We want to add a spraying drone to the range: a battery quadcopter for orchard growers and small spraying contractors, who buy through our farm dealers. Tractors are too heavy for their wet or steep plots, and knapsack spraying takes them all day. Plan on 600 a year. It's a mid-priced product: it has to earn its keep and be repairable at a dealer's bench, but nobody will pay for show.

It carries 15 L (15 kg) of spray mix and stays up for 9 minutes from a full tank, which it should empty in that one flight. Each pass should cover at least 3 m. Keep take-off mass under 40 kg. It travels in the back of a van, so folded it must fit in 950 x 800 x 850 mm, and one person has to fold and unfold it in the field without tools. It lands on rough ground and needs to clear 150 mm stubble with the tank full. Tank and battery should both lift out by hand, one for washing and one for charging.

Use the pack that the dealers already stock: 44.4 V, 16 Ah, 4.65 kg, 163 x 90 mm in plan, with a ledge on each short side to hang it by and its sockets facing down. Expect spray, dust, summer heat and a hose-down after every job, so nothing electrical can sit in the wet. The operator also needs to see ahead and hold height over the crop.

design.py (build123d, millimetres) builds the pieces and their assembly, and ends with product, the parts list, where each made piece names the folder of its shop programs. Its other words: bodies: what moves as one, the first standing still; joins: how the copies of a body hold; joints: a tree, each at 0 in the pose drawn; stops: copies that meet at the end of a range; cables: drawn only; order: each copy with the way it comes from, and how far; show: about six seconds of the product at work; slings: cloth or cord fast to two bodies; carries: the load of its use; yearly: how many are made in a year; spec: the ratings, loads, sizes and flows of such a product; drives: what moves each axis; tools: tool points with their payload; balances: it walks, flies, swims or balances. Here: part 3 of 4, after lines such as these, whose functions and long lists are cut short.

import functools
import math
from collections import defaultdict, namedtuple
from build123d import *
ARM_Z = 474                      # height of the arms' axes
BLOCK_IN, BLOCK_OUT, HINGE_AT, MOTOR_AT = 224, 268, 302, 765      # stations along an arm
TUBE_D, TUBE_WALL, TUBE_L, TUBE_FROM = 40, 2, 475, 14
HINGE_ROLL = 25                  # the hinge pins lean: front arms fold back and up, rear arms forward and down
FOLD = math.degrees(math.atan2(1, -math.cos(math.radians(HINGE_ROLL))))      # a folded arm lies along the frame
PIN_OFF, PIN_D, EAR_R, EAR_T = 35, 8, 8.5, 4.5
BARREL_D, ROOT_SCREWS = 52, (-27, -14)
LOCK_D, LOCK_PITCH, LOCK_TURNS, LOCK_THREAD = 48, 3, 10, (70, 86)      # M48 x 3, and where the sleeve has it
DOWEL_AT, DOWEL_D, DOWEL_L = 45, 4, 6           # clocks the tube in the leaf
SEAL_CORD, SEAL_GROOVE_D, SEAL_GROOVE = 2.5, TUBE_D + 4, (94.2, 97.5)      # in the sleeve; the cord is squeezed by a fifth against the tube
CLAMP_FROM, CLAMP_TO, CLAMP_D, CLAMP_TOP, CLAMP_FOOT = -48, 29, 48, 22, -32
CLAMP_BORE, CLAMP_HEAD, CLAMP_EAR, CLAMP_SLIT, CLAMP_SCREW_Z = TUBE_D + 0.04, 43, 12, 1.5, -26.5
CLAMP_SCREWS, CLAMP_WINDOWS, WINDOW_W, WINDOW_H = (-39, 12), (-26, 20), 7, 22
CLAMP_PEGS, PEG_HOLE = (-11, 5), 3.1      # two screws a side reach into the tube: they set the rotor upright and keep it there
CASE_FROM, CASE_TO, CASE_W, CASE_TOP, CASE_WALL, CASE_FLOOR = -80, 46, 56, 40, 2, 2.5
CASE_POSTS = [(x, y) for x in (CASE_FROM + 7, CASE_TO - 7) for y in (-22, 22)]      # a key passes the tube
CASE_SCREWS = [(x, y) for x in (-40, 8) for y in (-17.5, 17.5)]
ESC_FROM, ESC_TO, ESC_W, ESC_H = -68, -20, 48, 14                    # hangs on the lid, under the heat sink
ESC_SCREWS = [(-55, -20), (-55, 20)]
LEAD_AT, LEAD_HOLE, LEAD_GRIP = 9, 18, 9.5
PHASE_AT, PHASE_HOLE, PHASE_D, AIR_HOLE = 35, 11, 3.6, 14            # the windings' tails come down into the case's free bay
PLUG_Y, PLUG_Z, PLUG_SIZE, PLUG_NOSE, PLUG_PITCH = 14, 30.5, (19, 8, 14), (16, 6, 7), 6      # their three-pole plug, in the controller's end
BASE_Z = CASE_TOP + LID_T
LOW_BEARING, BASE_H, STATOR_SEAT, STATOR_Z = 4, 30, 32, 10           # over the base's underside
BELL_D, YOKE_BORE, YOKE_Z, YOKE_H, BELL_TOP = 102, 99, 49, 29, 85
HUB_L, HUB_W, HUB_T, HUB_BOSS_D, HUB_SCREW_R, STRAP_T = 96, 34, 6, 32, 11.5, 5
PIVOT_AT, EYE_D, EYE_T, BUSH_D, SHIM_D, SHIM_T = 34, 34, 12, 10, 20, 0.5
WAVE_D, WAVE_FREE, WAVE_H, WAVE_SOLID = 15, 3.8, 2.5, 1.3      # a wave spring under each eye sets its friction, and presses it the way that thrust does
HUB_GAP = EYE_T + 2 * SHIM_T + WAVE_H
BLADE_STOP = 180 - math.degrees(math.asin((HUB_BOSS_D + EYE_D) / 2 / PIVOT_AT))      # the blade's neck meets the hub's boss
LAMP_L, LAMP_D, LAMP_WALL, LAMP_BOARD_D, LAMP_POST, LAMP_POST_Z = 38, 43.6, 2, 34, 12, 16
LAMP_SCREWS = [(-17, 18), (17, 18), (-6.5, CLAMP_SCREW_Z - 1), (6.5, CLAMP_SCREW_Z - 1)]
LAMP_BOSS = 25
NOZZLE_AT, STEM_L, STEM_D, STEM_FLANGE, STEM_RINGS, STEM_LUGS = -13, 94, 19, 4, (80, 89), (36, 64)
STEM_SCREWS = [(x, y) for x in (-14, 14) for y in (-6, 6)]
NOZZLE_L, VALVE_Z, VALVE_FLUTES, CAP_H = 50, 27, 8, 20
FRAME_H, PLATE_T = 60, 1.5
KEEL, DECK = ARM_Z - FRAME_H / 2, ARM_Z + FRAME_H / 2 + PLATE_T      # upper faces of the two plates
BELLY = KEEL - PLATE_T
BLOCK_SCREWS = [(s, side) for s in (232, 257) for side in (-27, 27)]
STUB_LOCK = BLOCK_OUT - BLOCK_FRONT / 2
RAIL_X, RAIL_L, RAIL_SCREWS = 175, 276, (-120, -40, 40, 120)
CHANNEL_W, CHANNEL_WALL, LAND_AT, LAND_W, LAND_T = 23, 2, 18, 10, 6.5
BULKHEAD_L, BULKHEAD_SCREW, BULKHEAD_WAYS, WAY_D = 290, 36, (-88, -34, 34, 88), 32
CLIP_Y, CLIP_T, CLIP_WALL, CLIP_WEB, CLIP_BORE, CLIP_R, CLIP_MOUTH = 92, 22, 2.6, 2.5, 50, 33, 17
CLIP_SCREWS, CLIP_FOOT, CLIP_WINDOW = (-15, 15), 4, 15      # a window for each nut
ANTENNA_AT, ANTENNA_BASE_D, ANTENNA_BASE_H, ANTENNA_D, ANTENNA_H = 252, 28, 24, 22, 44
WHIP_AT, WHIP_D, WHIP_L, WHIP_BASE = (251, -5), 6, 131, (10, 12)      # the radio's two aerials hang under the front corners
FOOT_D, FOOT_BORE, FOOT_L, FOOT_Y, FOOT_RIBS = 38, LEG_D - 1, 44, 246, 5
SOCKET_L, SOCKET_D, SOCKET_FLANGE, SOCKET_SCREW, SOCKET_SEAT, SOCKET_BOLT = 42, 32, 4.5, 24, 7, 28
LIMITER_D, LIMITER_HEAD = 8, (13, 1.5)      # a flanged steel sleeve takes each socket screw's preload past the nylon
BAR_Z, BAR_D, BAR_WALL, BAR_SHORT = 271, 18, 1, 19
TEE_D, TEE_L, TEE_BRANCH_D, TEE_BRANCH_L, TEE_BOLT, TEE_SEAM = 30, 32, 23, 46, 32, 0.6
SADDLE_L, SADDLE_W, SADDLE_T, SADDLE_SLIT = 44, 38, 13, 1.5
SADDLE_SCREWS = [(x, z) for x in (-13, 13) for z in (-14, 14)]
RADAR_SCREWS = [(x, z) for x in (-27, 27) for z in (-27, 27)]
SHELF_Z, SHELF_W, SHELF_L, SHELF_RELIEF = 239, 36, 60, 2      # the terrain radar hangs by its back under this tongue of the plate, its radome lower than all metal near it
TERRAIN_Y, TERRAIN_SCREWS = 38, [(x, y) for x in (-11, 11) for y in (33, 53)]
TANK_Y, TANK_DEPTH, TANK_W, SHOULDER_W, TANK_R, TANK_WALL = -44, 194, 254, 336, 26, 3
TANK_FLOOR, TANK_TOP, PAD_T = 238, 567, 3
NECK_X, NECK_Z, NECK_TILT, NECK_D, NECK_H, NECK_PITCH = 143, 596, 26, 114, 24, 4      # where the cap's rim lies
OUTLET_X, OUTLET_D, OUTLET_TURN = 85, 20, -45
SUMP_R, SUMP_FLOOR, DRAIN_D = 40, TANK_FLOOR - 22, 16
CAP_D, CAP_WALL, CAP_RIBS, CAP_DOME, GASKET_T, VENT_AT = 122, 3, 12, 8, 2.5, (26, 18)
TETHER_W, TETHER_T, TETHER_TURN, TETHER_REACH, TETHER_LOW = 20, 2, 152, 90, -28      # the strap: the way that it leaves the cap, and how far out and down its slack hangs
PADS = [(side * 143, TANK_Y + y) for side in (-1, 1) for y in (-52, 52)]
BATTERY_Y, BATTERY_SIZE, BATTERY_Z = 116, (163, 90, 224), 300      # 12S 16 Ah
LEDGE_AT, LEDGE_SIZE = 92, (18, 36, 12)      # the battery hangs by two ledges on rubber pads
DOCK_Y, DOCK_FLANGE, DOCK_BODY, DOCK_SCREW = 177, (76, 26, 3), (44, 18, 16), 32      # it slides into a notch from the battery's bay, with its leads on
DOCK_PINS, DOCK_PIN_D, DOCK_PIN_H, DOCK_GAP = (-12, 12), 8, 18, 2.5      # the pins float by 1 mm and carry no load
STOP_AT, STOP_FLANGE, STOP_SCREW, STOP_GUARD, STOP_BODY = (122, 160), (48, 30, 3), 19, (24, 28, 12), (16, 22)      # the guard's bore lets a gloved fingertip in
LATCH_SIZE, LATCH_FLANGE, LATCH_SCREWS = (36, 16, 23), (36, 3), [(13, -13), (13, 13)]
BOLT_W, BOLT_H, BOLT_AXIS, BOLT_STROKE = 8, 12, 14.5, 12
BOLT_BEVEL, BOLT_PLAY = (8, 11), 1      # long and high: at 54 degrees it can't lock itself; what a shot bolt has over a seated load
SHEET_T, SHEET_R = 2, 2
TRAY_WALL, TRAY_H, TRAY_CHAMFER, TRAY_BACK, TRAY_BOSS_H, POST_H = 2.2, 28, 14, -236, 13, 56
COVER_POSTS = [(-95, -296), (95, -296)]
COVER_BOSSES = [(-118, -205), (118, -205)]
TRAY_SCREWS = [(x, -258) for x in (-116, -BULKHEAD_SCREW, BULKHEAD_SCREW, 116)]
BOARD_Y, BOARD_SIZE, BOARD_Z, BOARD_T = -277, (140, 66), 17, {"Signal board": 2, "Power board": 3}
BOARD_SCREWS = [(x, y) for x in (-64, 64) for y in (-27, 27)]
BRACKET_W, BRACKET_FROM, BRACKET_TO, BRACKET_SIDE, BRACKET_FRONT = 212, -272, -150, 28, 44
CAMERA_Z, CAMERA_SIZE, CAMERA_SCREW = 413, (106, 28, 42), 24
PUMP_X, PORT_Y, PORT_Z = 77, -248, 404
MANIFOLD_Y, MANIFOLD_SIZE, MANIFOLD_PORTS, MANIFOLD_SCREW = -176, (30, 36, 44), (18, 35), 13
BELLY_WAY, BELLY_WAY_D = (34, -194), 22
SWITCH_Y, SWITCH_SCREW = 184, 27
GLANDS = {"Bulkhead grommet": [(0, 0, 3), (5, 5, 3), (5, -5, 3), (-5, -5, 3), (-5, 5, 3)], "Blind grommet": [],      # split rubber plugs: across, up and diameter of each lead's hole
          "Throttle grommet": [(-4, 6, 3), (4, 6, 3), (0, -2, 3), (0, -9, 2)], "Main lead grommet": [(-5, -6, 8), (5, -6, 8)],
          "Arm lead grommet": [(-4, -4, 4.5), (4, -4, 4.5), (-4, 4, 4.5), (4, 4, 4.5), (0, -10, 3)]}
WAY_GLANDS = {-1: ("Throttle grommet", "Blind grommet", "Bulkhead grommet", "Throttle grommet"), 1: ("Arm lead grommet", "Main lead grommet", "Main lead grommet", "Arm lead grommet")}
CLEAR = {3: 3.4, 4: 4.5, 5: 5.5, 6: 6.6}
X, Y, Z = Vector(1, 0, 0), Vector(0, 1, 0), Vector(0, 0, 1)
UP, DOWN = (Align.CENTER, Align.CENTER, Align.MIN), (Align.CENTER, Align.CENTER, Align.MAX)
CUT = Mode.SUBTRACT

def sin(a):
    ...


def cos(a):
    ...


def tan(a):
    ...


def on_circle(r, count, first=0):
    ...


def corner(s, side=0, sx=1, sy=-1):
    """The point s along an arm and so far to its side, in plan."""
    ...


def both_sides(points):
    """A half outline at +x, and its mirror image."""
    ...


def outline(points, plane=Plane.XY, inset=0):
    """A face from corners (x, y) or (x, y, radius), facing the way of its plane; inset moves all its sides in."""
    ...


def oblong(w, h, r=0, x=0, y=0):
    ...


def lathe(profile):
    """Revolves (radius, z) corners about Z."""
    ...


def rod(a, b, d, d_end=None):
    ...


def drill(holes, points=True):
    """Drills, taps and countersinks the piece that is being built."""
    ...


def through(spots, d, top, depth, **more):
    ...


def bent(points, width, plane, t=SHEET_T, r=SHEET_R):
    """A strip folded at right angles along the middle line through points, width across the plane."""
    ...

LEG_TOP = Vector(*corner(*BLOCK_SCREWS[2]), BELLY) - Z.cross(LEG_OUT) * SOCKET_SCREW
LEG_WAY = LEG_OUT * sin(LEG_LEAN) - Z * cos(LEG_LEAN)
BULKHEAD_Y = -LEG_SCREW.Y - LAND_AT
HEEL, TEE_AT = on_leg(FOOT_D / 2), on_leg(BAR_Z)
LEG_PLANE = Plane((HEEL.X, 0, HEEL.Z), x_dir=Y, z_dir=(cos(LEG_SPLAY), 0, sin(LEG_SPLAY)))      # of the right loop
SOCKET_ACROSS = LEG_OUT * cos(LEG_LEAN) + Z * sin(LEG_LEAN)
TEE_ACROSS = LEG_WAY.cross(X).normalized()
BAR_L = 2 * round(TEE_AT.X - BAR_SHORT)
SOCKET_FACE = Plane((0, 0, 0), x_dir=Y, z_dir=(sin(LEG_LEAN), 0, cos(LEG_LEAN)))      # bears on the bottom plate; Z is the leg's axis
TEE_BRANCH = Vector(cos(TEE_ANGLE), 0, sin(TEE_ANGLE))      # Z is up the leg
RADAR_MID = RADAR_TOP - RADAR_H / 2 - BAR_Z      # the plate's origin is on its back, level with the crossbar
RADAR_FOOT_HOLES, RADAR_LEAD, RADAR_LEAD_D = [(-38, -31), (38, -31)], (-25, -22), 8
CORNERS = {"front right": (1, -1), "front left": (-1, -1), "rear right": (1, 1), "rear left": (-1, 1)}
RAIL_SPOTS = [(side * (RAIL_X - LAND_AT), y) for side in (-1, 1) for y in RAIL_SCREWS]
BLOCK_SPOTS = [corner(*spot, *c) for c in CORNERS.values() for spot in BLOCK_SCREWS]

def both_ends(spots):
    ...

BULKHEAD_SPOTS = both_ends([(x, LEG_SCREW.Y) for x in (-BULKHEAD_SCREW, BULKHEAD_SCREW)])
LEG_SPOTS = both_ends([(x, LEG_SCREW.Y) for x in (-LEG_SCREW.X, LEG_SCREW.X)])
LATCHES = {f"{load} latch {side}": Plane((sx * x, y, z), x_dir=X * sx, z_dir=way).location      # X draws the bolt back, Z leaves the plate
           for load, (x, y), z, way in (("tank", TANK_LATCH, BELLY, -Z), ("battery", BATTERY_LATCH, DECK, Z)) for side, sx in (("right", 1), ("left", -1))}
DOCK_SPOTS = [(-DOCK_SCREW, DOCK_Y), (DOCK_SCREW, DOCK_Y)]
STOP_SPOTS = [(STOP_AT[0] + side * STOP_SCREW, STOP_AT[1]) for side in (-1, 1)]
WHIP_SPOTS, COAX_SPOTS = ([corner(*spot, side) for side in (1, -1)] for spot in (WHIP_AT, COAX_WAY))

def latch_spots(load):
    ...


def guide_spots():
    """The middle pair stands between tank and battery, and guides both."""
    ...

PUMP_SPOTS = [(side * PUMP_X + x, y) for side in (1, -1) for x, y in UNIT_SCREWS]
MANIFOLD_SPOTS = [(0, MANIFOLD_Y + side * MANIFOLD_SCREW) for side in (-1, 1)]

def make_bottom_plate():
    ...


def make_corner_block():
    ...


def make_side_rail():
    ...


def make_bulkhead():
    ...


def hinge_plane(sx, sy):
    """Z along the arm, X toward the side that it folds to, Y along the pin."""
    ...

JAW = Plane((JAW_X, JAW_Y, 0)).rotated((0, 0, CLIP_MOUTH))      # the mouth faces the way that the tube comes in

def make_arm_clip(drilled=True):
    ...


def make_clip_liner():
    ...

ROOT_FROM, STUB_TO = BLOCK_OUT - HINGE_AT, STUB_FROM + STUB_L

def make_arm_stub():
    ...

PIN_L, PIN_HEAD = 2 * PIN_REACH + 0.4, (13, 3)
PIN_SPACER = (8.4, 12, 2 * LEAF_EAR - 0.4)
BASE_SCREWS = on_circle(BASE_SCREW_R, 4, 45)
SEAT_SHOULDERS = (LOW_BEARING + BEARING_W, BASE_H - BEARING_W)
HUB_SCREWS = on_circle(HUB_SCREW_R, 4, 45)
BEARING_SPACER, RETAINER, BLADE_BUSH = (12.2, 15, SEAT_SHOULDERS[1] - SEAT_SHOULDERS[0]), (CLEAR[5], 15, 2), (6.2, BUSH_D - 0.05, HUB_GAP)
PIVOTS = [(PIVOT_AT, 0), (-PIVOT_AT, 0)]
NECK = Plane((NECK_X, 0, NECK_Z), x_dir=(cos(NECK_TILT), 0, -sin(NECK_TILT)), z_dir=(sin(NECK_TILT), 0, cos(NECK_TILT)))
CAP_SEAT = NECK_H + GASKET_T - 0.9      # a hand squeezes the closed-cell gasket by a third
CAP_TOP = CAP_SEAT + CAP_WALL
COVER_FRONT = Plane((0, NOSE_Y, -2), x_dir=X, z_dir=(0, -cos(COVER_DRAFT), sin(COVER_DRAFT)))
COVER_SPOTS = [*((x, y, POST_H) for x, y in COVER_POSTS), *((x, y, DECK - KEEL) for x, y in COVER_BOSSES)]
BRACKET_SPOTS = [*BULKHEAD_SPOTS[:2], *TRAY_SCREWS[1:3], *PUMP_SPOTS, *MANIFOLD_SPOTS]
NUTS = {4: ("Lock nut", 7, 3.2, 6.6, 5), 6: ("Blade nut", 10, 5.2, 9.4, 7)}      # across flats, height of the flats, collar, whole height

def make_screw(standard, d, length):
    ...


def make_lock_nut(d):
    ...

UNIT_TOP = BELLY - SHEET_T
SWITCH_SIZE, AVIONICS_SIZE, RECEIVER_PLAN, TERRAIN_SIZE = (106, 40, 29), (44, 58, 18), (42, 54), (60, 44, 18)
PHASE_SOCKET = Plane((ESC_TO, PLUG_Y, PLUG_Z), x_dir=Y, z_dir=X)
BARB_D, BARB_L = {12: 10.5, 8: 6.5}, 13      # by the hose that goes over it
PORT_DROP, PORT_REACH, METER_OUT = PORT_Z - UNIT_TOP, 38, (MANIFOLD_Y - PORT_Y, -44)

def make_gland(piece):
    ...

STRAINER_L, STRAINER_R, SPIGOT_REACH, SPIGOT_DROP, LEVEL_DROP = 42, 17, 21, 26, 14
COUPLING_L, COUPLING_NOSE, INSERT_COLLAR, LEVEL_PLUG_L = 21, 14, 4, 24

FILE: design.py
def make_whip():
    d, h = WHIP_BASE
    with BuildPart() as whip:
        lathe([(0, -6), (2, -6), (2, 0), (d / 2, 0), (d / 2, h), (WHIP_D / 2 + 0.5, h + 4), (WHIP_D / 2, WHIP_L, 1.5), (0, WHIP_L)])
    return whip.part


def make_battery():
    w, depth, h = BATTERY_SIZE
    dock, y, ledge = DECK + DOCK_FLANGE[2] + DOCK_GAP - BATTERY_Z, DOCK_Y - BATTERY_Y, DECK + PAD_T - BATTERY_Z
    with BuildPart() as battery:
        extrude(outline(oblong(w, depth, 6)), h + 10)
        chamfer(battery.edges().group_by(Axis.Z)[0], 3)
        with Locations((0, y - 6, dock)):      # its sockets face down, and shed water
            Box(56, 36, DOCK_PIN_H + 4, align=UP)
        for x in DOCK_PINS:
            add([rod((x, y, dock), (x, y, dock + DOCK_PIN_H), DOCK_PIN_D), rod((x, y, dock), (x, y, dock + 2), DOCK_PIN_D + 4, DOCK_PIN_D)], mode=CUT)
        with Locations(*((side * (w + LEDGE_SIZE[0]) / 2, 0, ledge) for side in (-1, 1))):
            Box(*LEDGE_SIZE, align=UP)
            with Locations((0, 0, BOLT_AXIS - BOLT_H / 2 - BOLT_PLAY - PAD_T)):      # the bolt shoots into this slot
                Box(LEDGE_SIZE[0], BOLT_W + 4, LEDGE_SIZE[2], align=UP, mode=CUT)
        add(bent([(-58, h + 5), (-58, h + 52), (58, h + 52), (58, h + 5)], 20, Plane.XZ, 9, 8))
    return battery.part


def make_battery_dock():
    t = DOCK_FLANGE[2]
    with BuildPart() as dock:
        extrude(outline(oblong(*DOCK_FLANGE[:2], 4)), t)
        extrude(outline(oblong(*DOCK_BODY[:2], 3)), -DOCK_BODY[2])
        for x in DOCK_PINS:
            add([rod((x, 0, t), (x, 0, t + DOCK_PIN_H - 3), DOCK_PIN_D), rod((x, 0, t + DOCK_PIN_H - 3), (x, 0, t + DOCK_PIN_H), DOCK_PIN_D, DOCK_PIN_D - 3)])
        drill(through([(-DOCK_SCREW, 0), (DOCK_SCREW, 0)], CLEAR[4], t, t), False)
    return dock.part


def make_stop_button():
    """Its face lies below the guard's rim, and two slots drain the guard."""
    t, (bore, d, h) = STOP_FLANGE[2], STOP_GUARD
    with BuildPart() as button:
        extrude(outline(oblong(*STOP_FLANGE[:2], 4)), t)
        add(rod((0, 0, 0), (0, 0, h), d))
        add(rod((0, 0, t), (0, 0, h), bore), mode=CUT)
        extrude(outline(oblong(4, d + 4), Plane.XY.offset(t)), h, mode=CUT)
        add([rod((0, 0, t), (0, 0, h - 3), 18), rod((0, 0, 0), (0, 0, -STOP_BODY[1]), STOP_BODY[0])])
        drill(through([(-STOP_SCREW, 0), (STOP_SCREW, 0)], CLEAR[4], t, t), False)
    return button.part


BOLT_COLLAR = (8, 2)      # from the latch's face, length


def make_latch_body():
    length, w, h = LATCH_SIZE
    with BuildPart() as body:
        extrude(outline(oblong(length, LATCH_FLANGE[0], 3, length / 2)), LATCH_FLANGE[1])
        extrude(outline(oblong(w, h, 1.5, y=h / 2), Plane.YZ), length)
        extrude(outline(oblong(BOLT_W + 0.2, BOLT_H + 0.2, y=BOLT_AXIS), Plane.YZ), length, mode=CUT)
        extrude(outline(oblong(BOLT_W + 2.4, BOLT_H + 2.4, y=BOLT_AXIS), Plane.YZ.offset(BOLT_COLLAR[0])), BOLT_COLLAR[1] + BOLT_STROKE, mode=CUT)
        drill(through(LATCH_SCREWS, CLEAR[4], LATCH_FLANGE[1], LATCH_FLANGE[1]), False)
    return body.part


def make_latch_bolt():
    """Its spring lies in the body"""
    half, end = BOLT_H / 2, LATCH_SIZE[0] + 1
    with BuildPart() as bolt:
        extrude(outline([(-BOLT_STROKE, -half), (end, -half), (end, half), (BOLT_BEVEL[0] - BOLT_STROKE, half), (-BOLT_STROKE, half - BOLT_BEVEL[1])], Plane.XZ), BOLT_W / 2, both=True)
        extrude(outline(oblong(BOLT_W + 2, BOLT_H + 2), Plane.YZ.offset(BOLT_COLLAR[0])), BOLT_COLLAR[1])
        add([rod((end, 0, 0), (end + 5, 0, 0), BOLT_W), rod((end + 5, 0, 0), (end + 10, 0, 0), 15)])      # knob
    return bolt.part


# ---------------------------------------------------------------- where each copy goes, and in what order
PLACES, BODIES, SCREWS = defaultdict(list), defaultdict(list, frame=[]), {}
JOINS, JOINTS, STOPS, DRIVES, ORDER, CABLES = [], [], [], [], [], []
BUTTON, SOCKET_HEAD, SUNK, TAPPING = "ISO7380", "ISO4762", "ISO10642", "TAPPING"
SCREW_NAMES = {BUTTON: "Button screw M", SOCKET_HEAD: "Cap screw M", SUNK: "Countersunk screw M", TAPPING: "Tapping screw "}
HALF_TURN = Rot(0, 0, 180)


def at(origin, z=Z, x=None):
    return Plane(origin, x_dir=x, z_dir=z).location


def way_of(place, way=Z):
    return (place * Pos(way)).position - place.position


def put(piece, place, body="frame"):
    PLACES[piece].append(place)
    name = f"{piece}-{len(PLACES[piece])}"
    BODIES[body].append(name)
    return name


def step(steps, names, way=None, travel=0, **more):
    steps.append({"put": [names] if isinstance(names, str) else names, **({"from": tuple(way), "travel": travel} if way else {}), **more})


def fit(steps, piece, place, way=None, travel=0, body="frame", join=(), **more):
    """Places one copy, and puts it in from that way; join: (other copy, how) pairs."""
    name = put(piece, place, body)
    step(steps, name, way, travel, **more)
    JOINS.extend([name, other, how] for other, how in join)
    return name


def group(steps, name, own, way=None, travel=0, **more):
    steps.append({"group": name, "steps": own})
    step(steps, "@" + name, way, travel, **more)


def fasten(steps, standard, d, length, spots, way, place=Location(), body="frame", grip=None):
    """Screws whose heads bear at spots and face that way; with grip, a lock nut on each. All other machine screws go in with medium threadlocker."""
    piece = f"{SCREW_NAMES[standard]}{d}x{length}"
    SCREWS[piece] = (standard, d, length)
    names = [put(piece, place * at(spot, way), body) for spot in spots]
    step(steps, names, way_of(place, way), length + 3)
    if grip:
        step(steps, [put(NUTS[d][0], place * at(Vector(spot) - way * grip, -way), body) for spot in spots], way_of(place, -way), length - grip + 1)
    return names


def level(spots, z):
    return [(x, y, z) for x, y in spots]


def block_place(sx, sy):
    return at((*corner(BLOCK_IN, 0, sx, sy), ARM_Z), x=(sx, sy, 0))


def motor_place(sx, sy):
    return at((*corner(MOTOR_AT, 0, sx, sy), ARM_Z), x=(sx, sy, 0))


def clinch(steps, plate, spots, z, way):
    """The plate flows into each nut's undercut"""
    for spot in spots:
        fit(steps, "Clinch nut", at((*spot, z), way), way, 10, join=[(plate, "press")])

def build_latches(load):
    """A sprung bolt on each side, bevel up: the load cams it back as it is pushed home, with some 30 N for the pair. Gives how far each bolt goes back for that."""
    back = {}
    for name, place in LATCHES.items():
        if name.startswith(load):
            way, spot = way_of(place, X), (place * Pos(0, 0, BOLT_AXIS)).position
            body, bolt = put("Latch body", place), put("Latch bolt", at(spot, Z, way), name)
            step(ORDER, [body, bolt], way_of(place), 20)
            fasten(ORDER, BUTTON, 4, 8, level(LATCH_SCREWS, LATCH_FLANGE[1]), Z, place)
            JOINTS.append({"name": name, "type": "slide", "on": "frame", "moves": name, "at": tuple(spot), "axis": tuple(way), "range": [0, BOLT_STROKE], "holds_by": [body, bolt]})
            STOPS.extend({"joint": name, "at": end, "between": [bolt, body]} for end in (0, BOLT_STROKE))
            back[bolt] = tuple(way * BOLT_STROKE)
    return back


def build_frame():
    plate = fit(ORDER, "Bottom plate", Pos(0, 0, BELLY))
    clinch(ORDER, plate, WHIP_SPOTS + latch_spots("tank"), KEEL, Z)
    clips, stubs, open_ways = {}, {}, []
    for side in (1, -1):
        own = []
        fit(own, "Side rail", at((side * RAIL_X, 0, ARM_Z), Y, -X * side))
        for end in (1, -1):      # the high clip is at the rear and takes the front arm
            place = at((side * RAIL_X, end * CLIP_Y, ARM_Z), Y * (-side * end), X * side)
            clip = fit(own, "Arm clip", place, X * side, 30)
            clips[side, -end] = fit(own, "Clip liner", place * JAW.location, Y, 25, join=[(clip, "glue")])
            fasten(own, BUTTON, 4, 12, [(-CHANNEL_WALL, y, 0) for y in CLIP_SCREWS], -X, place, grip=CHANNEL_WALL + CLIP_FOOT)
        group(ORDER, f"side rail {side}", own, X * side, 60)
    for end in (-1, 1):
        own, place = [], at((0, end * BULKHEAD_Y, ARM_Z), X * end, Y * end)
        bulkhead = fit(own, "Bulkhead", place)
        for x, piece in zip(BULKHEAD_WAYS, WAY_GLANDS[end]):
            seat = at((x, end * (BULKHEAD_Y + CHANNEL_WALL), ARM_Z), Y * end, -X * end)
            if piece == "Main lead grommet":
                open_ways.append((seat, bulkhead))
            else:
                fit(own, piece, seat, Y * end, 30, join=[(bulkhead, "press")])
        group(ORDER, f"bulkhead {end}", own, Z, 70)
    for name, (sx, sy) in CORNERS.items():
        own, hinge = [], hinge_plane(sx, sy)
        block = fit(own, "Corner block", block_place(sx, sy))
        down = hinge.to_local_coords(hinge.origin - Z)
        turn = min(range(0, 360, 90), key=lambda a: min((Vector(cos(a + b), sin(a + b)) - down).length for b in (90 - HINGE_ROLL, HINGE_ROLL - 90)))
        stubs[name] = fit(own, "Arm stub", hinge.location * Rot(0, 0, turn), hinge.z_dir, 50, join=[(block, "glue")])
        fit(own, "End bush", hinge.location * Pos(0, 0, STUB_TO), hinge.z_dir, 10, join=[(stubs[name], "glue")])
        group(ORDER, name + " corner", own, Z, 70)
    fasten(ORDER, BUTTON, 4, 8, level(RAIL_SPOTS + BULKHEAD_SPOTS[2:], BELLY), -Z)
    fasten(ORDER, BUTTON, 5, 12, level([corner(*spot, *c) for c in CORNERS.values() for spot in BLOCK_SCREWS if spot != BLOCK_SCREWS[2]], BELLY), -Z)
    fasten(ORDER, BUTTON, 4, 14, level([corner(STUB_LOCK, 0, *c) for c in CORNERS.values()], BELLY), -Z)

    for place, piece in ((Pos(0, 0, KEEL), "Signal board"), (Pos(0, 0, KEEL) * HALF_TURN, "Power board")):
        tray = fit(ORDER, "Tray", place, Z, 70)
        fit(ORDER, "Tray seal", place, way_of(place, -Y), 110, join=[(tray, "glue")])
        fit(ORDER, piece, place * Pos(0, BOARD_Y, BOARD_Z), Z, 60)
        fasten(ORDER, TAPPING, 2.9, 9.5, [(x, BOARD_Y + y, BOARD_Z + BOARD_T[piece]) for x, y in BOARD_SCREWS], Z, place)
    own = []
    fit(own, "Equipment bracket", Pos(0, 0, BELLY))
    back = BRACKET_FROM - SHEET_R
    fit(own, "Camera", at((0, back - SHEET_T, CAMERA_Z), -Y, X), -Y, 30)
    fasten(own, BUTTON, 4, 8, [(x, back, CAMERA_Z) for x in (-CAMERA_SCREW, CAMERA_SCREW)], Y)
    pump = fit(own, "Pump", Pos(PUMP_X, PORT_Y, UNIT_TOP), -Z, 60)
    meter = fit(own, "Flowmeter", Pos(-PUMP_X, PORT_Y, UNIT_TOP), -Z, 60)
    fasten(own, BUTTON, 4, 10, level(PUMP_SPOTS, BELLY), Z)
    barb = PORT_REACH - BARB_L / 2
    for hose, on, spot, way in ((12, pump, (PUMP_X + barb, PORT_Y, PORT_Z), X), (8, pump, (PUMP_X - barb, PORT_Y, PORT_Z), -X),
                                (8, meter, (barb - PUMP_X, PORT_Y, PORT_Z), X), (8, meter, (barb - PUMP_X, MANIFOLD_Y, UNIT_TOP + METER_OUT[1]), X)):
        fit(own, f"Ear clamp {hose}", at(spot, way, -Z), way, BARB_L, join=[(on, "crimp")])
    group(ORDER, "equipment", own, -Z, 60)      # comes off from below as one, by six screws
    fasten(ORDER, BUTTON, 4, 10, level(BULKHEAD_SPOTS[:2], UNIT_TOP), -Z)
    fasten(ORDER, TAPPING, 4.2, 13, [(x, y, UNIT_TOP if (x, y) in BRACKET_SPOTS else BELLY) for x, y in both_ends(TRAY_SCREWS)], -Z)
    fit(ORDER, "Belly grommet", Pos(*BELLY_WAY, KEEL), Z, 20, join=[(plate, "press")])
    for spot in COAX_SPOTS:
        fit(ORDER, "Coax grommet", Pos(*spot, KEEL), Z, 10, join=[(plate, "press")])
    own = []
    fit(own, "Manifold", Pos(0, MANIFOLD_Y, KEEL))
    for side in (1, -1):
        step(own, [put("Push fitting", at((side * MANIFOLD_SIZE[0] / 2, MANIFOLD_Y, KEEL + z), X * side)) for z in MANIFOLD_PORTS], X * side, 10)
    fit(own, "Push fitting", at((0, MANIFOLD_Y, KEEL), -Z), -Z, 10)
    group(ORDER, "manifold", own, Z, 70)
    fasten(ORDER, BUTTON, 4, 14, level(MANIFOLD_SPOTS, UNIT_TOP), -Z)
    step(ORDER, [put("Guide post", Pos(*spot, ARM_Z)) for spot in guide_spots()], Z, 10)
    for turn in (Rot(0, 0, 0), Rot(0, 180, 0), Rot(180, 0, 0), HALF_TURN):
        fit(ORDER, "Corner seal", Pos(0, 0, ARM_Z) * turn, Z, 65, join=[(plate, "glue")])

    own, under = [], DECK - PLATE_T
    top = fit(own, "Top plate", Pos(0, 0, under))
    for side in (1, -1):
        spot = corner(ANTENNA_AT, 0, side, -1)
        fit(own, "Antenna base", at((*spot, DECK), x=-Y), Z, 10)
        fasten(own, BUTTON, 5, 8, [(*spot, under)], -Z)
        fit(own, "Antenna", Pos(*spot, DECK + ANTENNA_BASE_H), Z, 12)
    clinch(own, top, DOCK_SPOTS + STOP_SPOTS + latch_spots("battery"), under, -Z)
    group(ORDER, "top plate", own, Z, 30)
    fasten(ORDER, BUTTON, 4, 8, level(RAIL_SPOTS + BULKHEAD_SPOTS, DECK), Z)
    fasten(ORDER, BUTTON, 5, 12, level(BLOCK_SPOTS, DECK), Z)
    fasten(ORDER, BUTTON, 5, 8, level(LEG_SPOTS, DECK), Z)
    # Socket and switch are bolted to their leads on the bench. They go down the battery's bay as one and slide aft, the switch's output leads going ahead through the open ways; they come out the same way.
    step(ORDER, [put("Battery dock", Pos(0, DOCK_Y, DECK)), put("Anti-spark switch", Pos(0, SWITCH_Y, KEEL))], path=[(0, -50, 0), (0, 0, 90)])
    fasten(ORDER, BUTTON, 4, 8, [(x, SWITCH_Y, BELLY) for x in (-SWITCH_SCREW, SWITCH_SCREW)], -Z)
    fasten(ORDER, BUTTON, 4, 8, level(DOCK_SPOTS, DECK + DOCK_FLANGE[2]), Z)
    fit(ORDER, "Stop button", Pos(*STOP_AT, DECK), Z, 30)      # its lead goes ahead through the plate, and is plugged into the switch while that still stands in the battery's bay
    fasten(ORDER, BUTTON, 4, 8, level(STOP_SPOTS, DECK + STOP_FLANGE[2]), Z)
    for place, bulkhead in open_ways:
        fit(ORDER, "Main lead grommet", place, join=[(bulkhead, "press")], path=[(0, 28, 0), (0, 0, 70)])
    for piece, x in AVIONICS.items():
        foam = fit(ORDER, "Damping pad", Pos(x, AVIONICS_Y, DECK), Z, 10, join=[(top, "glue")])
        fit(ORDER, piece, Pos(x, AVIONICS_Y, DECK + PAD_T), Z, 25, join=[(foam, "glue")])      # double-sided tape, which peels off
    fit(ORDER, "Cover seal", Pos(0, 0, DECK), Z, 10, join=[(top, "glue")])
    fit(ORDER, "Tail seal", Pos(0, 0, DECK) * HALF_TURN, Z, 10, join=[(top, "glue")])
    pads = [fit(ORDER, "Tank pad", Pos(*spot, DECK), Z, 10, join=[(top, "glue")]) for spot in [*PADS, *both_sides([(LEDGE_AT, BATTERY_Y)])]]      # the last two are the battery's
    return clips, stubs, pads[:len(PADS)]


AVIONICS, AVIONICS_Y = {"Satellite receiver": -68, "Flight controller": 0, "Radio receiver": 68}, -188


def build_gear():
    gear, sockets = [], []
    for sx in (1, -1):
        own, turn = [], Rot(0, 0, 90 - 90 * sx)
        leg = fit(own, "Leg loop", turn * LEG_PLANE.location)
        for end in (1, -1):
            def flip(v):
                return Vector(v.X, v.Y * end, v.Z)
            up = way_of(turn, -flip(LEG_WAY))
            fit(own, "Foot", turn * at((HEEL.X, -end * FOOT_Y, HEEL.Z), Y), join=[(leg, "press")], along=leg)
            tee = turn * at(flip(TEE_AT), -flip(LEG_WAY), flip(LEG_WAY * LEG_WAY.X - X))
            for piece, way in (("Tee half right", Y), ("Tee half left", -Y)):
                fit(own, piece, tee, way_of(tee, way), 20)
            fasten(own, BUTTON, 4, 35, [flip(TEE_AT + TEE_ACROSS * (TEE_D / 2))], flip(TEE_ACROSS), turn, grip=TEE_D)
            socket = turn * at(flip(LEG_TOP), -flip(LEG_WAY), flip(SOCKET_ACROSS))
            sleeved, down = [], way_of(socket, -SOCKET_FACE.z_dir)
            moulding = fit(sleeved, "Leg socket", socket)
            for y in (-SOCKET_SCREW, SOCKET_SCREW):
                fit(sleeved, "Socket sleeve", socket * at(Y * y - SOCKET_FACE.z_dir * SOCKET_FLANGE, -SOCKET_FACE.z_dir), down, 10, join=[(moulding, "press")])
            group(own, f"leg socket {sx} {end}", sleeved, up, SOCKET_L)
            fasten(own, BUTTON, 4, 40, [(SOCKET_D / 2, 0, -SOCKET_BOLT)], X, socket, grip=SOCKET_D)
            sockets.append((socket, tee))
        if sx < 0:
            bars = [put("Crossbar", at((0, end * TEE_AT.Y, BAR_Z), X, Vector(0, TEE_ACROSS.Y * end, TEE_ACROSS.Z).cross(X))) for end in (1, -1)]
            step(gear, bars, -X, 40)
            fit(gear, "Radar saddle", at((0, TEE_AT.Y, BAR_Z), X, -Y), -X, BAR_L / 2 + SADDLE_L, join=[(bars[0], "clamp")])
        group(gear, f"leg {sx}", own, *((-X, 40) if sx < 0 else ()))
    for _, tee in sockets:
        fasten(gear, BUTTON, 4, 30, [TEE_BRANCH * TEE_BOLT + Y * (TEE_BRANCH_D / 2)], Y, tee, grip=TEE_BRANCH_D)
    back = Pos(0, TEE_AT.Y - SADDLE_T, BAR_Z)
    fit(gear, "Radar plate", back, -Y, 80)
    fasten(gear, BUTTON, 4, 30, [(x, -SHEET_T, z) for x, z in SADDLE_SCREWS], -Y, back)
    fit(gear, "Obstacle radar", back * at((0, -SHEET_T, RADAR_MID), -Y, X), -Y, 25)
    fasten(gear, BUTTON, 3, 8, [(x, 0, RADAR_MID + z) for x, z in RADAR_SCREWS], Y, back)
    fit(gear, "Terrain radar", back * Pos(0, TERRAIN_Y, SHELF_Z - BAR_Z), -Z, 30)
    fasten(gear, BUTTON, 3, 8, level(TERRAIN_SCREWS, SHELF_Z - BAR_Z + SHEET_T), Z, back)
    group(ORDER, "landing gear", gear, -Z, 160)
    for socket, _ in sockets:
        fasten(ORDER, SOCKET_HEAD, 5, 16, [Y * y - SOCKET_FACE.z_dir * (SOCKET_FLANGE + LIMITER_HEAD[1]) for y in (-SOCKET_SCREW, SOCKET_SCREW)], -SOCKET_FACE.z_dir, socket)
    step(ORDER, [put("Whip aerial", at((*spot, BELLY), -Z)) for spot in WHIP_SPOTS], -Z, 10)


def build_power_unit(name, place, arm, rotor):
    unit, motor, bell = [], [], []
    clamp = fit(unit, "Motor clamp", place, body=arm)
    case = fit(unit, "Controller case", place * Pos(0, 0, CLAMP_TOP), Z, 10, arm)
    fit(unit, "Lead grommet", place * Pos(LEAD_AT, 0, CLAMP_TOP + CASE_FLOOR), Z, 25, arm, [(case, "press")])
    fasten(unit, SUNK, 3, 8, level(CASE_SCREWS, CLAMP_TOP + CASE_FLOOR), Z, place, arm)

    foot = place * Pos(0, 0, BASE_Z)
    base, inner = fit(motor, "Motor base", foot, body=arm), []
    for z, way in ((LOW_BEARING, -Z), (SEAT_SHOULDERS[1], Z)):
        rings = [put("Bearing outer ring", foot * Pos(0, 0, z), arm), put("Bearing inner ring", foot * Pos(0, 0, z), rotor)]
        step(motor, rings, way, 14)
        JOINS.append([rings[0], base, "press"])      # a transition fit with retaining compound
        inner.append(rings[1])
        if way == -Z:
            fit(motor, "Bearing spacer", foot * Pos(0, 0, SEAT_SHOULDERS[0]), Z, 25, rotor)
    stator = fit(motor, "Stator", foot * Pos(0, 0, STATOR_Z), Z, 30, arm, [(base, "glue")])
    cap = fit(bell, "Rotor cap", place * Pos(0, 0, BELL_TOP), body=rotor)
    shaft = fit(bell, "Motor shaft", place * Pos(0, 0, BELL_TOP), Z, 40, rotor, [(cap, "press")])
    yoke = fit(bell, "Rotor yoke", place * Pos(0, 0, YOKE_Z), -Z, 10, rotor, [(cap, "glue")])
    magnets = fit(bell, "Magnet ring", foot * Pos(0, 0, STATOR_Z), -Z, 30, rotor, [(yoke, "glue")])
    group(motor, name + " bell", bell, Z, 45)      # spin-balanced to G2.5 first, with putty inside the yoke
    fit(motor, "Shaft retainer", foot * Pos(0, 0, LOW_BEARING - RETAINER[2]), -Z, 10, rotor)
    fasten(motor, BUTTON, 5, 12, [(0, 0, LOW_BEARING - RETAINER[2])], -Z, foot, rotor)
    lid = fit(motor, "Case lid", place * Pos(0, 0, CASE_TOP), -Z, 10, arm)
    fasten(motor, BUTTON, 4, 12, level(BASE_SCREWS, CASE_TOP), -Z, place, arm)
    fit(motor, "Phase grommet", place * at((PHASE_AT, 0, CASE_TOP), -Z), -Z, 15, arm, [(lid, "press")])
    fit(motor, "Heat sink", foot * Pos(CASE_FROM + 2, 0, 0), Z, 15, arm, [(lid, "glue")])
    controller = fit(motor, "Speed controller", place * Pos(0, 0, CASE_TOP), -Z, 20, arm)      # on heat paste
    fasten(motor, BUTTON, 3, 10, level(ESC_SCREWS, BASE_Z), Z, place, arm)
    fit(motor, "Phase plug", place * PHASE_SOCKET.location, way_of(place, X), PLUG_NOSE[2] + 2, arm, [(controller, "press")])
    group(unit, name + " motor", motor, Z, 25)      # motor, lid and controller are plugged together in the open, and go on and off as one; the supply leads slide in the arm
    fasten(unit, SUNK, 4, 22, level(CASE_POSTS, CLAMP_TOP), -Z, place, arm)
    group(ORDER, name + " power unit", unit, way_of(place, X), 115)      # its long leads are drawn through the arm ahead of it, and get their plugs last
    for way in (Y, -Y):
        fasten(ORDER, BUTTON, 3, 6, [X * x + way * (CLAMP_D / 2 - 0.5) for x in CLAMP_PEGS], way, place, arm)
    fasten(ORDER, SOCKET_HEAD, 4, 22, [(x, -CLAMP_EAR, CLAMP_SCREW_Z) for x in CLAMP_SCREWS], -Y, place, arm)

    lamp, end = [], place * at((CLAMP_TO, 0, 0), X, Y)
    fit(lamp, "Lamp cap", end, body=arm)
    fit(lamp, "Lamp board", end * Pos(0, 0, LAMP_POST_Z - 1.6), way_of(end, -Z), 15, arm)
    fasten(lamp, TAPPING, 2.9, 9.5, [(x, 0, LAMP_POST_Z - 1.6) for x in (-LAMP_POST, LAMP_POST)], -Z, end, arm)
    group(ORDER, name + " lamp", lamp, way_of(end), 30)
    fasten(ORDER, SOCKET_HEAD, 3, 30, level(LAMP_SCREWS, LAMP_BOSS), Z, end, arm)

    stem = place * Pos(NOZZLE_AT, 0, CLAMP_FOOT)
    fit(ORDER, "Nozzle stem", stem, -Z, 20, arm)
    fasten(ORDER, BUTTON, 3, 10, level(STEM_SCREWS, -STEM_FLANGE), -Z, stem, arm)
    low = stem * Pos(0, 0, -STEM_L)
    step(ORDER, [put("Nozzle body", low, arm), put("Valve button", low * at((-36, 0, -VALVE_Z), -X), arm), put("Nozzle cap", low * Pos(0, 0, -NOZZLE_L), arm)], -Z, 20)
    return clamp, stator, magnets


def build_propeller(name, place, hand, rotor):
    """Its two blades are weighed and paired within 0.2 g, and it is balanced as one before it goes on."""
    hub, piece, own = place * Pos(0, 0, BELL_TOP) * Rot(0, 0, 90), "Blade CCW" if hand > 0 else "Blade CW", []
    boss, top = fit(own, "Hub", hub, body=rotor), HUB_T + HUB_GAP + STRAP_T
    for k in (1, 2):
        pivot, body = hub * Rot(0, 0, 180 * (k - 1)) * Pos(PIVOT_AT, 0, HUB_T), f"{name} blade {k}"
        fit(own, "Blade bush", pivot, Z, 20, rotor)
        fit(own, "Wave washer", pivot, Z, 20, rotor)
        shim = fit(own, "Blade shim", pivot * Pos(0, 0, WAVE_H), Z, 20, rotor)
        moulded, eye = [], pivot * Pos(0, 0, WAVE_H + SHIM_T + EYE_T / 2)
        insert = fit(moulded, "Eye insert", eye, body=body)
        leaf = fit(moulded, piece, eye, Z, EYE_T + 3, body, [(insert, "overmould")])
        group(own, body, moulded, Z, 25)
        fit(own, "Blade shim", pivot * Pos(0, 0, HUB_GAP - SHIM_T), Z, 10, rotor)
        JOINTS.append({"name": body, "type": "hinge", "on": rotor, "moves": body, "at": tuple(pivot.position), "axis": tuple(Z), "range": [-BLADE_STOP, BLADE_STOP], "holds_by": [shim, insert]})
        STOPS.extend({"joint": body, "at": end * BLADE_STOP, "between": [leaf, boss]} for end in (-1, 1))
    fit(own, "Hub strap", hub * Pos(0, 0, HUB_T + HUB_GAP), Z, 10, rotor)
    fasten(own, SUNK, 6, 35, level(PIVOTS, 0), -Z, hub, rotor, grip=top)      # each clamps its bush solid between hub and strap
    group(ORDER, name + " propeller", own, Z, 15)
    fasten(ORDER, BUTTON, 4, 35, level(HUB_SCREWS, top), Z, hub, rotor)


def stowing(name):
    """Before an arm folds, its sleeve is unscrewed and its blades are laid back along the tube, in front a little outward to clear the tank."""
    sx, sy = CORNERS[name]
    return {name + " lock": 360 * LOCK_TURNS, name + " blade 1": 85, name + " blade 2": -85, **({name + " rotor": 12 * sx} if sy < 0 else {})}


def build_arm(name, liner, stub):
    sx, sy = CORNERS[name]
    hinge, motor, hand = hinge_plane(sx, sy), motor_place(sx, sy), sx * sy
    place, out, arm, rotor = hinge.location, hinge.z_dir, name + " arm", name + " rotor"
    root = fit(ORDER, "Hinge root", place, out, 45, join=[(stub, "glue")])      # retaining compound fills the fit
    for way in (X, Y, -X, -Y):
        fasten(ORDER, BUTTON, 4, 8, [way * (BARREL_D / 2) + Z * z for z in ROOT_SCREWS], way, place)
    own = []
    leaf = fit(own, "Hinge leaf", place, body=arm)
    tube = fit(own, "Arm tube", motor, out, 90, arm, [(leaf, "glue")])
    across = Vector(sx, -sy).normalized()
    fit(own, "Dowel", at(hinge.origin + out * DOWEL_AT + across * (TUBE_D / 2 - TUBE_WALL + 0.2), across), across, 10, arm, [(leaf, "press")])
    fit(own, "End bush", place * at(Z * TUBE_FROM, -Z), -out, 30, arm, [(tube, "glue")])
    group(ORDER, arm, own, out, 80)
    pin = place * at((PIN_OFF, 0, 0), Y * math.copysign(1, hinge.y_dir.Z))
    fit(ORDER, "Hinge spacer", pin * Pos(0, 0, -PIN_SPACER[2] / 2), hinge.x_dir, 25)
    fit(ORDER, "Hinge pin", pin * Pos(0, 0, PIN_L / 2), way_of(pin), 40)
    fit(ORDER, "Pin washer", pin * Pos(0, 0, -PIN_L / 2 - 1), way_of(pin, -Z), 10)
    fasten(ORDER, BUTTON, 5, 10, [(0, 0, -PIN_L / 2 - 1)], -Z, pin)
    own = []
    sleeve = fit(own, "Lock sleeve", place, body=name + " sleeve")
    seal = fit(own, "Sleeve seal", place * Pos(0, 0, sum(SEAL_GROOVE) / 2), out, 10, name + " sleeve")
    group(ORDER, name + " sleeve", own, out, TUBE_L)
    clamp, stator, magnets = build_power_unit(name, motor, arm, rotor)
    JOINS.append([clamp, tube, "clamp"])
    JOINTS.append({"name": name + " fold", "type": "hinge", "on": "frame", "moves": arm, "at": tuple(pin.position), "axis": tuple(hinge.y_dir), "range": [0, FOLD], "after": stowing(name), "holds_by": [sleeve, root]})
    JOINTS.append({"name": name + " lock", "type": "screw", "on": arm, "moves": name + " sleeve", "at": tuple(hinge.origin), "axis": tuple(out), "pitch": LOCK_PITCH, "range": [0, 360 * LOCK_TURNS], "comes_out": True,
                   "holds_by": [seal, tube]})
    JOINTS.append({"name": rotor, "type": "hinge", "on": arm, "moves": rotor, "at": tuple(motor.position), "axis": tuple(Z)})
    STOPS.extend([{"joint": name + " fold", "at": 0, "between": [leaf, root]}, {"joint": name + " fold", "at": FOLD, "between": [tube, liner]}])
    # 110 rpm/V gives 0.087 N m/A, at 40 and 80 A. Loaded hover takes 3.3 N m at 2,900 rpm; 7 N m turns 4,200 rpm and lifts 19 kg.
    DRIVES.append({"joint": rotor, "by": [stator, magnets], "rated": 3.5, "peak": 7, "speed": 25200, "brake": False})
    build_propeller(name, motor, hand, rotor)


TANK_PLACE = Pos(0, TANK_Y, 0)
STRAINER_PLACE = TANK_PLACE * Pos(OUTLET_X, 0, TANK_FLOOR) * Rot(0, 0, OUTLET_TURN)
COUPLING_PLACE = STRAINER_PLACE * at((SPIGOT_REACH, 0, -SPIGOT_DROP), X, -Z)
INSERT_PLACE, LEVEL_PLACE = COUPLING_PLACE * Pos(0, 0, COUPLING_L), STRAINER_PLACE * at((0, -STRAINER_R - 1, -LEVEL_DROP), -Y)


def build_covers_and_load(pads):
    for piece, place in (("Nose cover", Pos(0, 0, KEEL)), ("Tail cover", Pos(0, 0, KEEL) * HALF_TURN)):
        own = []
        shell = fit(own, piece, place)
        for spot in COVER_SPOTS:
            fit(own, "Insert", place * at(spot, -Z), -Z, 10, join=[(shell, "press")])      # knurled and set hot
        if piece == "Nose cover":
            fit(own, "Nose panel", place, COVER_FRONT.z_dir * -1, 12, join=[(shell, "glue")])
        group(ORDER, piece.lower(), own, Z, 110)
        fasten(ORDER, BUTTON, 4, 8, [*level(COVER_POSTS, POST_H - 3), *level(COVER_BOSSES, FRAME_H)], -Z, place)
    own, neck = [], TANK_PLACE * NECK.location
    tank = fit(own, "Tank", TANK_PLACE)
    JOINS.extend([tank, under, "rests"] for under in pads)
    fit(own, "Strainer", STRAINER_PLACE, -Z, 20, join=[(tank, "weld")])      # all three are spin-welded
    fit(own, "Drain boss", TANK_PLACE * Pos(0, 0, SUMP_FLOOR), -Z, 10, join=[(tank, "weld")])
    collar = fit(own, "Neck ring", neck, NECK.z_dir, 15, join=[(tank, "weld")])
    fit(own, "Drain plug", TANK_PLACE * Pos(0, 0, SUMP_FLOOR - 2), -Z, 10)
    coupling = fit(own, "Coupling body", COUPLING_PLACE, way_of(COUPLING_PLACE), 12)
    bolts = build_latches("tank")
    group(ORDER, "tank", own, Z, 320, aside=bolts)      # it lifts out again once hose and level plug are off
    insert = fit(ORDER, "Coupling insert", INSERT_PLACE, way_of(INSERT_PLACE), COUPLING_NOSE + 2, join=[(coupling, "snap")])
    fit(ORDER, "Ear clamp 12", INSERT_PLACE * Pos(0, 0, INSERT_COLLAR + BARB_L / 2), way_of(INSERT_PLACE), BARB_L, join=[(insert, "crimp")])
    fit(ORDER, "Level plug", LEVEL_PLACE, way_of(LEVEL_PLACE), 10)
    own = []
    cap = fit(own, "Filler cap", neck, body="cap")
    gasket = fit(own, "Cap gasket", neck * Pos(0, 0, CAP_SEAT - GASKET_T), -NECK.z_dir, 30, "cap", [(cap, "press")])
    fit(own, "Vent valve", neck * Pos(*VENT_AT, CAP_TOP + CAP_DOME), NECK.z_dir, 12, "cap", [(cap, "press")])
    group(ORDER, "filler cap", own, NECK.z_dir, 35)
    fit(ORDER, "Tether", neck * Rot(0, 0, TETHER_TURN), join=[(collar, "press")], in_place="opened")      # a rubber band: its rings are stretched over the cap into their grooves
    JOINTS.append({"name": "filler cap", "type": "screw", "on": "frame", "moves": "cap", "at": tuple(neck.position), "axis": tuple(NECK.z_dir), "pitch": NECK_PITCH,
                   "range": [0, 360 * NECK_H / NECK_PITCH], "comes_out": True, "holds_by": [gasket, collar]})
    bolts = build_latches("battery")
    fit(ORDER, "Battery", Pos(0, BATTERY_Y, BATTERY_Z), Z, 240, "battery", aside=bolts)
    JOINTS.append({"name": "battery", "type": "slide", "on": "frame", "moves": "battery", "at": (0, BATTERY_Y, DECK), "axis": tuple(Z), "range": [0, 240], "comes_out": True,
                   "after": {name: BOLT_STROKE for name in LATCHES if name.startswith("battery")}, "holds_by": "hand"})


LINERS, STUBS, TANK_PADS = build_frame()
build_gear()
for arm_name, arm_corner in CORNERS.items():
    build_arm(arm_name, LINERS[arm_corner], STUBS[arm_name])
build_covers_and_load(TANK_PADS)

# ---------------------------------------------------------------- cables and hoses
# Rails: 44.4 V (50.4 V full) from the battery through its socket and the anti-spark switch to the power board: 105 A in hover, 160 A rated, 320 A peak.
#        Two 6 AWG leads and two 350 A terminals a pole; the battery's own protection guards them. A 3 A fuse there feeds the signal board, which has two converters, each behind its own fuse:
#        5 V 2 A for the flight controller and both receivers alone, and 12 V 2 A for what hangs outside.
# Each rotor motor: its own speed controller (40 A rated, 80 A peak), fed from an XT90 of the power board by 12 AWG leads, throttle from the signal board; three sleeved 12 AWG phase leads with a keyed plug; lamp on its 5 V output.
# Pump: built-in controller, 44.4 V 1.5 A from a fused XT30 of the power board, throttle from the signal board.
# Flowmeter, camera, two radars (12 V, a resettable fuse each) and level switch: a sealed, keyed plug each on the signal board, which joins them to the flight controller; both receivers plug into that.
# Aerials: two helical ones to the satellite receiver and two whips to the radio receiver, each on a coaxial lead.
# Stop: the radio disarms the speed controllers, which also stop when their signal is lost; the latching stop button closes a contact that opens the anti-spark switch, through a sealed plug;
#       lifting the battery out isolates the craft.
# Each grey or black signal cable holds all the cores of its plug
# Liquid: tank, strainer, self-closing coupling, 12 mm hose, pump, flowmeter, manifold, and an 8 mm hose through each arm to its nozzle.
POWER_PLUGS = {"plus inner": (-15, 15), "plus outer": (-33, 15), "minus inner": (15, 15), "minus outer": (33, 15),
               "rear right": (-54, 12), "rear left": (54, 12), "front right": (-54, -8), "front left": (54, -8), "pump": (-26, -24), "feed": (26, -24)}
XT90_PITCH, TERMINAL_H = 11, 9
FEED_POLES = 6      # the 44.4 V feed alone has this plug, at both ends, so no signal lead can take its place; blanking seals shut its four spare ways
SIGNAL_PLUGS = {"front left": (-60, 16), "rear left": (-60, 4), "front right": (60, 16), "rear right": (60, 4), "feed": (-60, -9), "link 1": (-16, 23), "link 2": (0, 23),
                "pump": (60, -9), "flowmeter": (38, 22), "camera": (38, 7), "level": (38, -20), "obstacle radar": (24, 22), "terrain radar": (24, 7)}
LAY_FROM, LAY_R, LAY_PITCH, LAY_TURNS = -395, 14.5, 100, 3      # leads and hose lie loosely twisted in each tube, and pay out 65 mm when it folds
HOSE, RED, DARK, GREY = "#d8dcd8 plastic", "#b02018 plastic", "black rubber", "#505052 plastic"


def cable(d, finish, *legs):
    """legs: (body, corners); the cable turns each corner on a radius of three diameters and a little."""
    corners = [(body, Vector(p)) for body, points in legs for p in points]
    runs = [b[1] - a[1] for a, b in zip(corners, corners[1:])]
    through = [[corners[0][0], tuple(corners[0][1]), tuple(runs[0].normalized())]]
    for (body, p), a, b in zip(corners[1:], runs, runs[1:]):
        a, b = a.normalized(), b.normalized()
        reach = 3.1 * d * tan(a.get_angle(b) / 2)
        for spot, way in ((p - a * reach, a), (p + b * reach, b)):
            if (spot - Vector(through[-1][1])).dot(way) > 1:
                through.append([body, tuple(spot), tuple(way)])
    if (corners[-1][1] - Vector(through[-1][1])).dot(runs[-1].normalized()) < 1:
        through.pop()
    CABLES.append({"d": d, "finish": finish, "through": [*through, [corners[-1][0], tuple(corners[-1][1]), tuple(runs[-1].normalized())]]})


def power_plug(name, beside=0):
    x, y = POWER_PLUGS[name]
    return -x - beside, -BOARD_Y - y, KEEL + BOARD_Z + BOARD_T["Power board"]


def signal_plug(name):
    x, y = SIGNAL_PLUGS[name]
    return x, BOARD_Y + y, KEEL + BOARD_Z + BOARD_T["Signal board"]


def rising(spot, z):
    return [spot, (*spot[:2], z)]


def gland_hole(end, way, hole, ys=(236, 196)):
    """Straight through that hole of the grommet in a way of the front (-1) or rear (1) bulkhead, toward the frame's middle."""
    across, up, _ = GLANDS[WAY_GLANDS[end][way]][hole]
    return [(BULKHEAD_WAYS[way] - end * across, end * y, ARM_Z + up) for y in ys]

def wire_arm(name):
    sx, sy = CORNERS[name]
    place, arm, way = motor_place(sx, sy), name + " arm", 3 if sx > 0 else 0

    def along(*points):
        return [(place * Pos(p)).position for p in points]

    def side(*points):
        return [(sx * x, y, z) for x, y, z in points]

    def down_the_arm(d, finish, lead, y, z, phase, end, entry=24):
        lay = [(LAY_FROM + LAY_PITCH * k / 4, LAY_R * cos(phase + 90 * k), LAY_R * sin(phase + 90 * k)) for k in range(4 * LAY_TURNS + 1)]
        cable(d, finish, ("frame", [*lead, *along((BLOCK_IN - entry - MOTOR_AT, y, z), (BLOCK_OUT - MOTOR_AT, y, z))]),
              (arm, along((LAY_FROM - 34, y, z), *lay, (lay[-1][0] + 36, y, z), *end)))
    top, inlet = CASE_TOP - 5.5, -9      # the supply enters the controller beside the phase plug
    for finish, k in ((RED, -1), (DARK, 1)):
        lead = [*rising(power_plug(name, XT90_PITCH / 2 * k), ARM_Z + 16 + 2.5 * k), *gland_hole(1, way, 2 * (sy > 0) + (k > 0))]
        lead += side((104, 128, ARM_Z + 7.5 + 2.5 * k)) if sy > 0 else side((153 + 2.5 * k, 60, ARM_Z + 2), (153 + 2.5 * k, -90, ARM_Z + 2))
        down_the_arm(4.5, finish, lead, 5 * k, 7, 90 - 90 * k, [(LEAD_AT + 2, 5 * k, 7), (LEAD_AT + 2, 5 * k, top), *((x, inlet + 5 * k, top) for x in (ESC_TO + 10, ESC_TO))])
    lead = [*rising(signal_plug(name), ARM_Z + 10), *gland_hole(-1, way, sx * sy > 0, (236, 190))]
    lead += side((149, -136, ARM_Z + 18), (149, 100, ARM_Z + 18)) if sy > 0 else []
    down_the_arm(3, GREY, lead, 0, 12, 90, [(LEAD_AT, 0, 12), (LEAD_AT, 0, top), *((x, inlet, top) for x in (ESC_TO + 10, ESC_TO))])
    z = KEEL + MANIFOLD_PORTS[sy > 0]
    lead = side((MANIFOLD_SIZE[0] / 2 + 2, MANIFOLD_Y, z), (70, MANIFOLD_Y, z)) + (side((150, -146, z), (150, 0, ARM_Z - 8), (150, 80, ARM_Z - 8)) if sy > 0 else side((118, -150, ARM_Z - 6)))
    down_the_arm(8, HOSE, lead, 0, -1, 270, [(NOZZLE_AT, 0, -1), (NOZZLE_AT, 0, CLAMP_FOOT - STEM_L - 4)], 16)
    cable(21, DARK, ("frame", along((BLOCK_IN - MOTOR_AT, 0, 4), (BLOCK_OUT - MOTOR_AT, 0, 4))), (arm, along((LAY_FROM - 38, 0, 4), (LAY_FROM - 34, 0, 4))))      # a stiff braided sleeve takes all four through the fold as one
    plug = ESC_TO + PLUG_SIZE[2]
    for (x, y), pole, turn, z in zip(on_circle(2.1, 3, 85), (1, -1, 0), (14, 18, 15), (PLUG_Z, PLUG_Z, PLUG_Z - PHASE_D)):      # the middle phase lead turns under the other two
        row = PLUG_Y + pole * PLUG_PITCH
        cable(PHASE_D, DARK, (arm, along((PHASE_AT + x, y, BASE_Z + STATOR_Z - 4), (PHASE_AT + x, y, z), (turn, row, z), (plug + 6, row, PLUG_Z), (plug, row, PLUG_Z))))
    for finish, y in ((RED, -0.8), (DARK, 0.8)):
        cable(1.5, finish, (arm, along((ESC_TO, inlet + y, CLAMP_TOP + 6), (ESC_TO + 8, inlet + y, CLAMP_TOP + 6), (LEAD_AT - 5, y, CLAMP_TOP + 6), (LEAD_AT - 5, y, 3), (CLAMP_TO + LAMP_POST_Z - 1.6, y, 3))))


def wire_frame():
    for finish, pole, sx, way in ((RED, "plus", 1, 2), (DARK, "minus", -1, 1)):
        for k, name in enumerate((pole + " inner", pole + " outer")):
            x, y, z = sx * (SWITCH_SIZE[0] / 2 - 6), DOCK_Y - 4.5 + 9 * k, DECK - DOCK_BODY[2] / 2      # a quarter turn from the socket's end into the switch's top
            cable(8, finish, ("frame", [(sx * DOCK_BODY[0] / 2, y, z), (x, y, z), (x, y, KEEL + SWITCH_SIZE[2])]))
            cable(8, finish, ("frame", [*gland_hole(1, way, k ^ (sx > 0), (SWITCH_Y + SWITCH_SIZE[1] / 2, 226)), Vector(power_plug(name)) + Z * (TERMINAL_H / 2)]))
    (x, y), z, turn, end = STOP_AT, DECK - STOP_BODY[1] + 6, SWITCH_Y + 12, SWITCH_SIZE[0] / 2 - 9      # the stop button's lead passes over the others, into the switch's top
    cable(3, GREY, ("frame", [(x, y + STOP_BODY[0] / 2, z), (x, turn, z), (end, turn, z), (end, turn, KEEL + SWITCH_SIZE[2])]))
    bx, by = BELLY_WAY
    cable(3, GREY, ("frame", [*rising(power_plug("feed"), ARM_Z + 24), (-84, 276, ARM_Z + 20), *gland_hole(1, 0, 4, (252, 196)), (-160, 60, ARM_Z - 14), (-160, -110, ARM_Z - 14),
                              *gland_hole(-1, 0, 2, (190, 270)), *reversed(rising(signal_plug("feed"), ARM_Z + 4))]))
    cable(3, DARK, ("frame", [*rising(power_plug("pump"), ARM_Z + 24), (84, 276, ARM_Z + 20), *gland_hole(1, 3, 4, (252, 196)), (160, 60, ARM_Z - 16), (160, -110, ARM_Z - 16), (100, -186, ARM_Z - 18),
                              (bx + 4, by + 4, ARM_Z - 14), (bx + 4, by + 4, UNIT_TOP - 31), (PUMP_X - 21, by + 4, UNIT_TOP - 31)]))
    cable(3, DARK, ("frame", [*rising(signal_plug("pump"), ARM_Z + 4), *gland_hole(-1, 3, 2, (270, 2 - by)), (bx + 5, by - 2, ARM_Z - 8), (bx + 5, by - 2, UNIT_TOP - 25), (PUMP_X - 20, by - 2, UNIT_TOP - 25)]))
    radar_back, flute = TEE_AT.Y - SADDLE_T, TANK_Y - TANK_DEPTH / 2 + 5      # three leads run down a flute of the tank
    level_end, level_turn = ((LEVEL_PLACE * Pos(0, 0, z)).position for z in (LEVEL_PLUG_L, 66))
    ends = {"level": [(bx - 0.5, by + 5.5, UNIT_TOP - 26), (25.5, flute, 380), (25.5, flute, level_end.Z), level_turn, level_end],
            "camera": [(bx - 2.5, by - 3, UNIT_TOP - 26), (0, -228, CAMERA_Z), (0, BRACKET_FROM - SHEET_R - SHEET_T, CAMERA_Z)],
            "flowmeter": [(bx + 1.5, by - 3.5, UNIT_TOP - 22), (19 - PUMP_X, by - 12, UNIT_TOP - 22)],
            "obstacle radar": [(bx - 5.5, by - 1, UNIT_TOP - 26), (18.5, flute, 380), (18.5, flute, BAR_Z + RADAR_LEAD[1]),
                               *((RADAR_LEAD[0], y, BAR_Z + RADAR_LEAD[1]) for y in (flute - 70, radar_back - SHEET_T))],
            "terrain radar": [(bx - 4, by + 3.5, UNIT_TOP - 26), (22, flute, 380), (22, flute, SHELF_Z - 9), (20, radar_back + TERRAIN_Y + TERRAIN_SIZE[1] / 2, SHELF_Z - 9)]}
    for k, (name, end) in enumerate(ends.items()):
        through_it = gland_hole(-1, 2, k, (236, -end[0][1]))
        cable(3, DARK, ("frame", [*rising(signal_plug(name), through_it[0][2] + 8), *through_it, (*end[0][:2], KEEL + 8), *end]))
    z, half = DECK + PAD_T + 7, AVIONICS_SIZE[0] / 2
    for name in ("link 1", "link 2"):
        cable(4, GREY, ("frame", [*rising(signal_plug(name), z), (signal_plug(name)[0], AVIONICS_Y - AVIONICS_SIZE[1] / 2, z)]))
    for sx, whip, hole, way in zip((1, -1), WHIP_SPOTS, COAX_SPOTS, (3, 0)):
        cable(3, GREY, ("frame", [(sx * half, AVIONICS_Y, z), (sx * (AVIONICS["Radio receiver"] - RECEIVER_PLAN[0] / 2), AVIONICS_Y, z)]))
        x, y = corner(ANTENNA_AT, 0, sx, -1)
        low, end = DECK + 1.4, AVIONICS["Satellite receiver"]
        over = [(100, -166, z + 16), (end + 8, -166, z + 16), (end + 8, -166, DECK + PAD_T + 14)] if sx > 0 else [(-120, -168, z), (end - RECEIVER_PLAN[0] / 2, -168, z)]
        cable(2, DARK, ("frame", [(x, y + 8, DECK + 14), (x, y + 23, DECK + 14), (x - 10 * sx, y + 20, low), (140 * sx, -162, low), *over]))      # coaxial
        start, x = Vector(*whip) + (Vector(*hole) - Vector(*whip)).normalized() * (WHIP_BASE[0] / 2), AVIONICS["Radio receiver"] + 12 * sx
        inside = gland_hole(-1, way, 3, (196, 244))
        cable(2, DARK, ("frame", [start + Z * (BELLY - 9), (*hole, BELLY - 9), (*hole, KEEL + 8), *inside, (*inside[1][:2], z + 4 - 4 * sx), *([] if sx > 0 else [(x, inside[1][1], z + 8)]),
                                  (x, AVIONICS_Y - RECEIVER_PLAN[1] / 2, z)]))      # coaxial
    spigot, barb = [(INSERT_PLACE * Pos(0, 0, z)).position for z in (INSERT_COLLAR, 58)], PORT_REACH - BARB_L
    cable(12, HOSE, ("frame", [*spigot, (142, -185, 310), (PUMP_X + PORT_REACH + 34, PORT_Y, PORT_Z), (PUMP_X + barb, PORT_Y, PORT_Z)]))
    cable(8, HOSE, ("frame", [(PUMP_X - barb, PORT_Y, PORT_Z), (barb - PUMP_X, PORT_Y, PORT_Z)]))
    cable(8, HOSE, ("frame", [(barb - PUMP_X, MANIFOLD_Y, UNIT_TOP + METER_OUT[1]), (0, MANIFOLD_Y, UNIT_TOP + METER_OUT[1]), (0, MANIFOLD_Y, KEEL - 2)]))


for arm_name in CORNERS:
    wire_arm(arm_name)
wire_frame()


def copies(piece, shape):
    return [place * shape for place in PLACES[piece]]


def screws(piece):
    return copies(piece, make_screw(*SCREWS[piece]))


if __name__ == "__main__":
    assembly = Compound(children=[
        *copies("Bottom plate", make_bottom_plate()),  # Bottom plate
        *copies("Side rail", make_side_rail()),  # Side rail
        *copies("Arm clip", make_arm_clip()),  # Arm clip
        *copies("Clip liner", make_clip_liner()),  # Clip liner
        *copies("Lock nut", make_lock_nut(4)),  # Lock nut
        *copies("Bulkhead", make_bulkhead()),  # Bulkhead
        *copies("Bulkhead grommet", make_gland("Bulkhead grommet")),  # Bulkhead grommet
        *copies("Blind grommet", make_gland("Blind grommet")),  # Blind grommet
        *copies("Throttle grommet", make_gland("Throttle grommet")),  # Throttle grommet
        *copies("Main lead grommet", make_gland("Main lead grommet")),  # Main lead grommet
        *copies("Arm lead grommet", make_gland("Arm lead grommet")),  # Arm lead grommet
        *copies("Corner block", make_corner_block()),  # Corner block
        *copies("Arm stub", make_arm_stub()),  # Arm stub
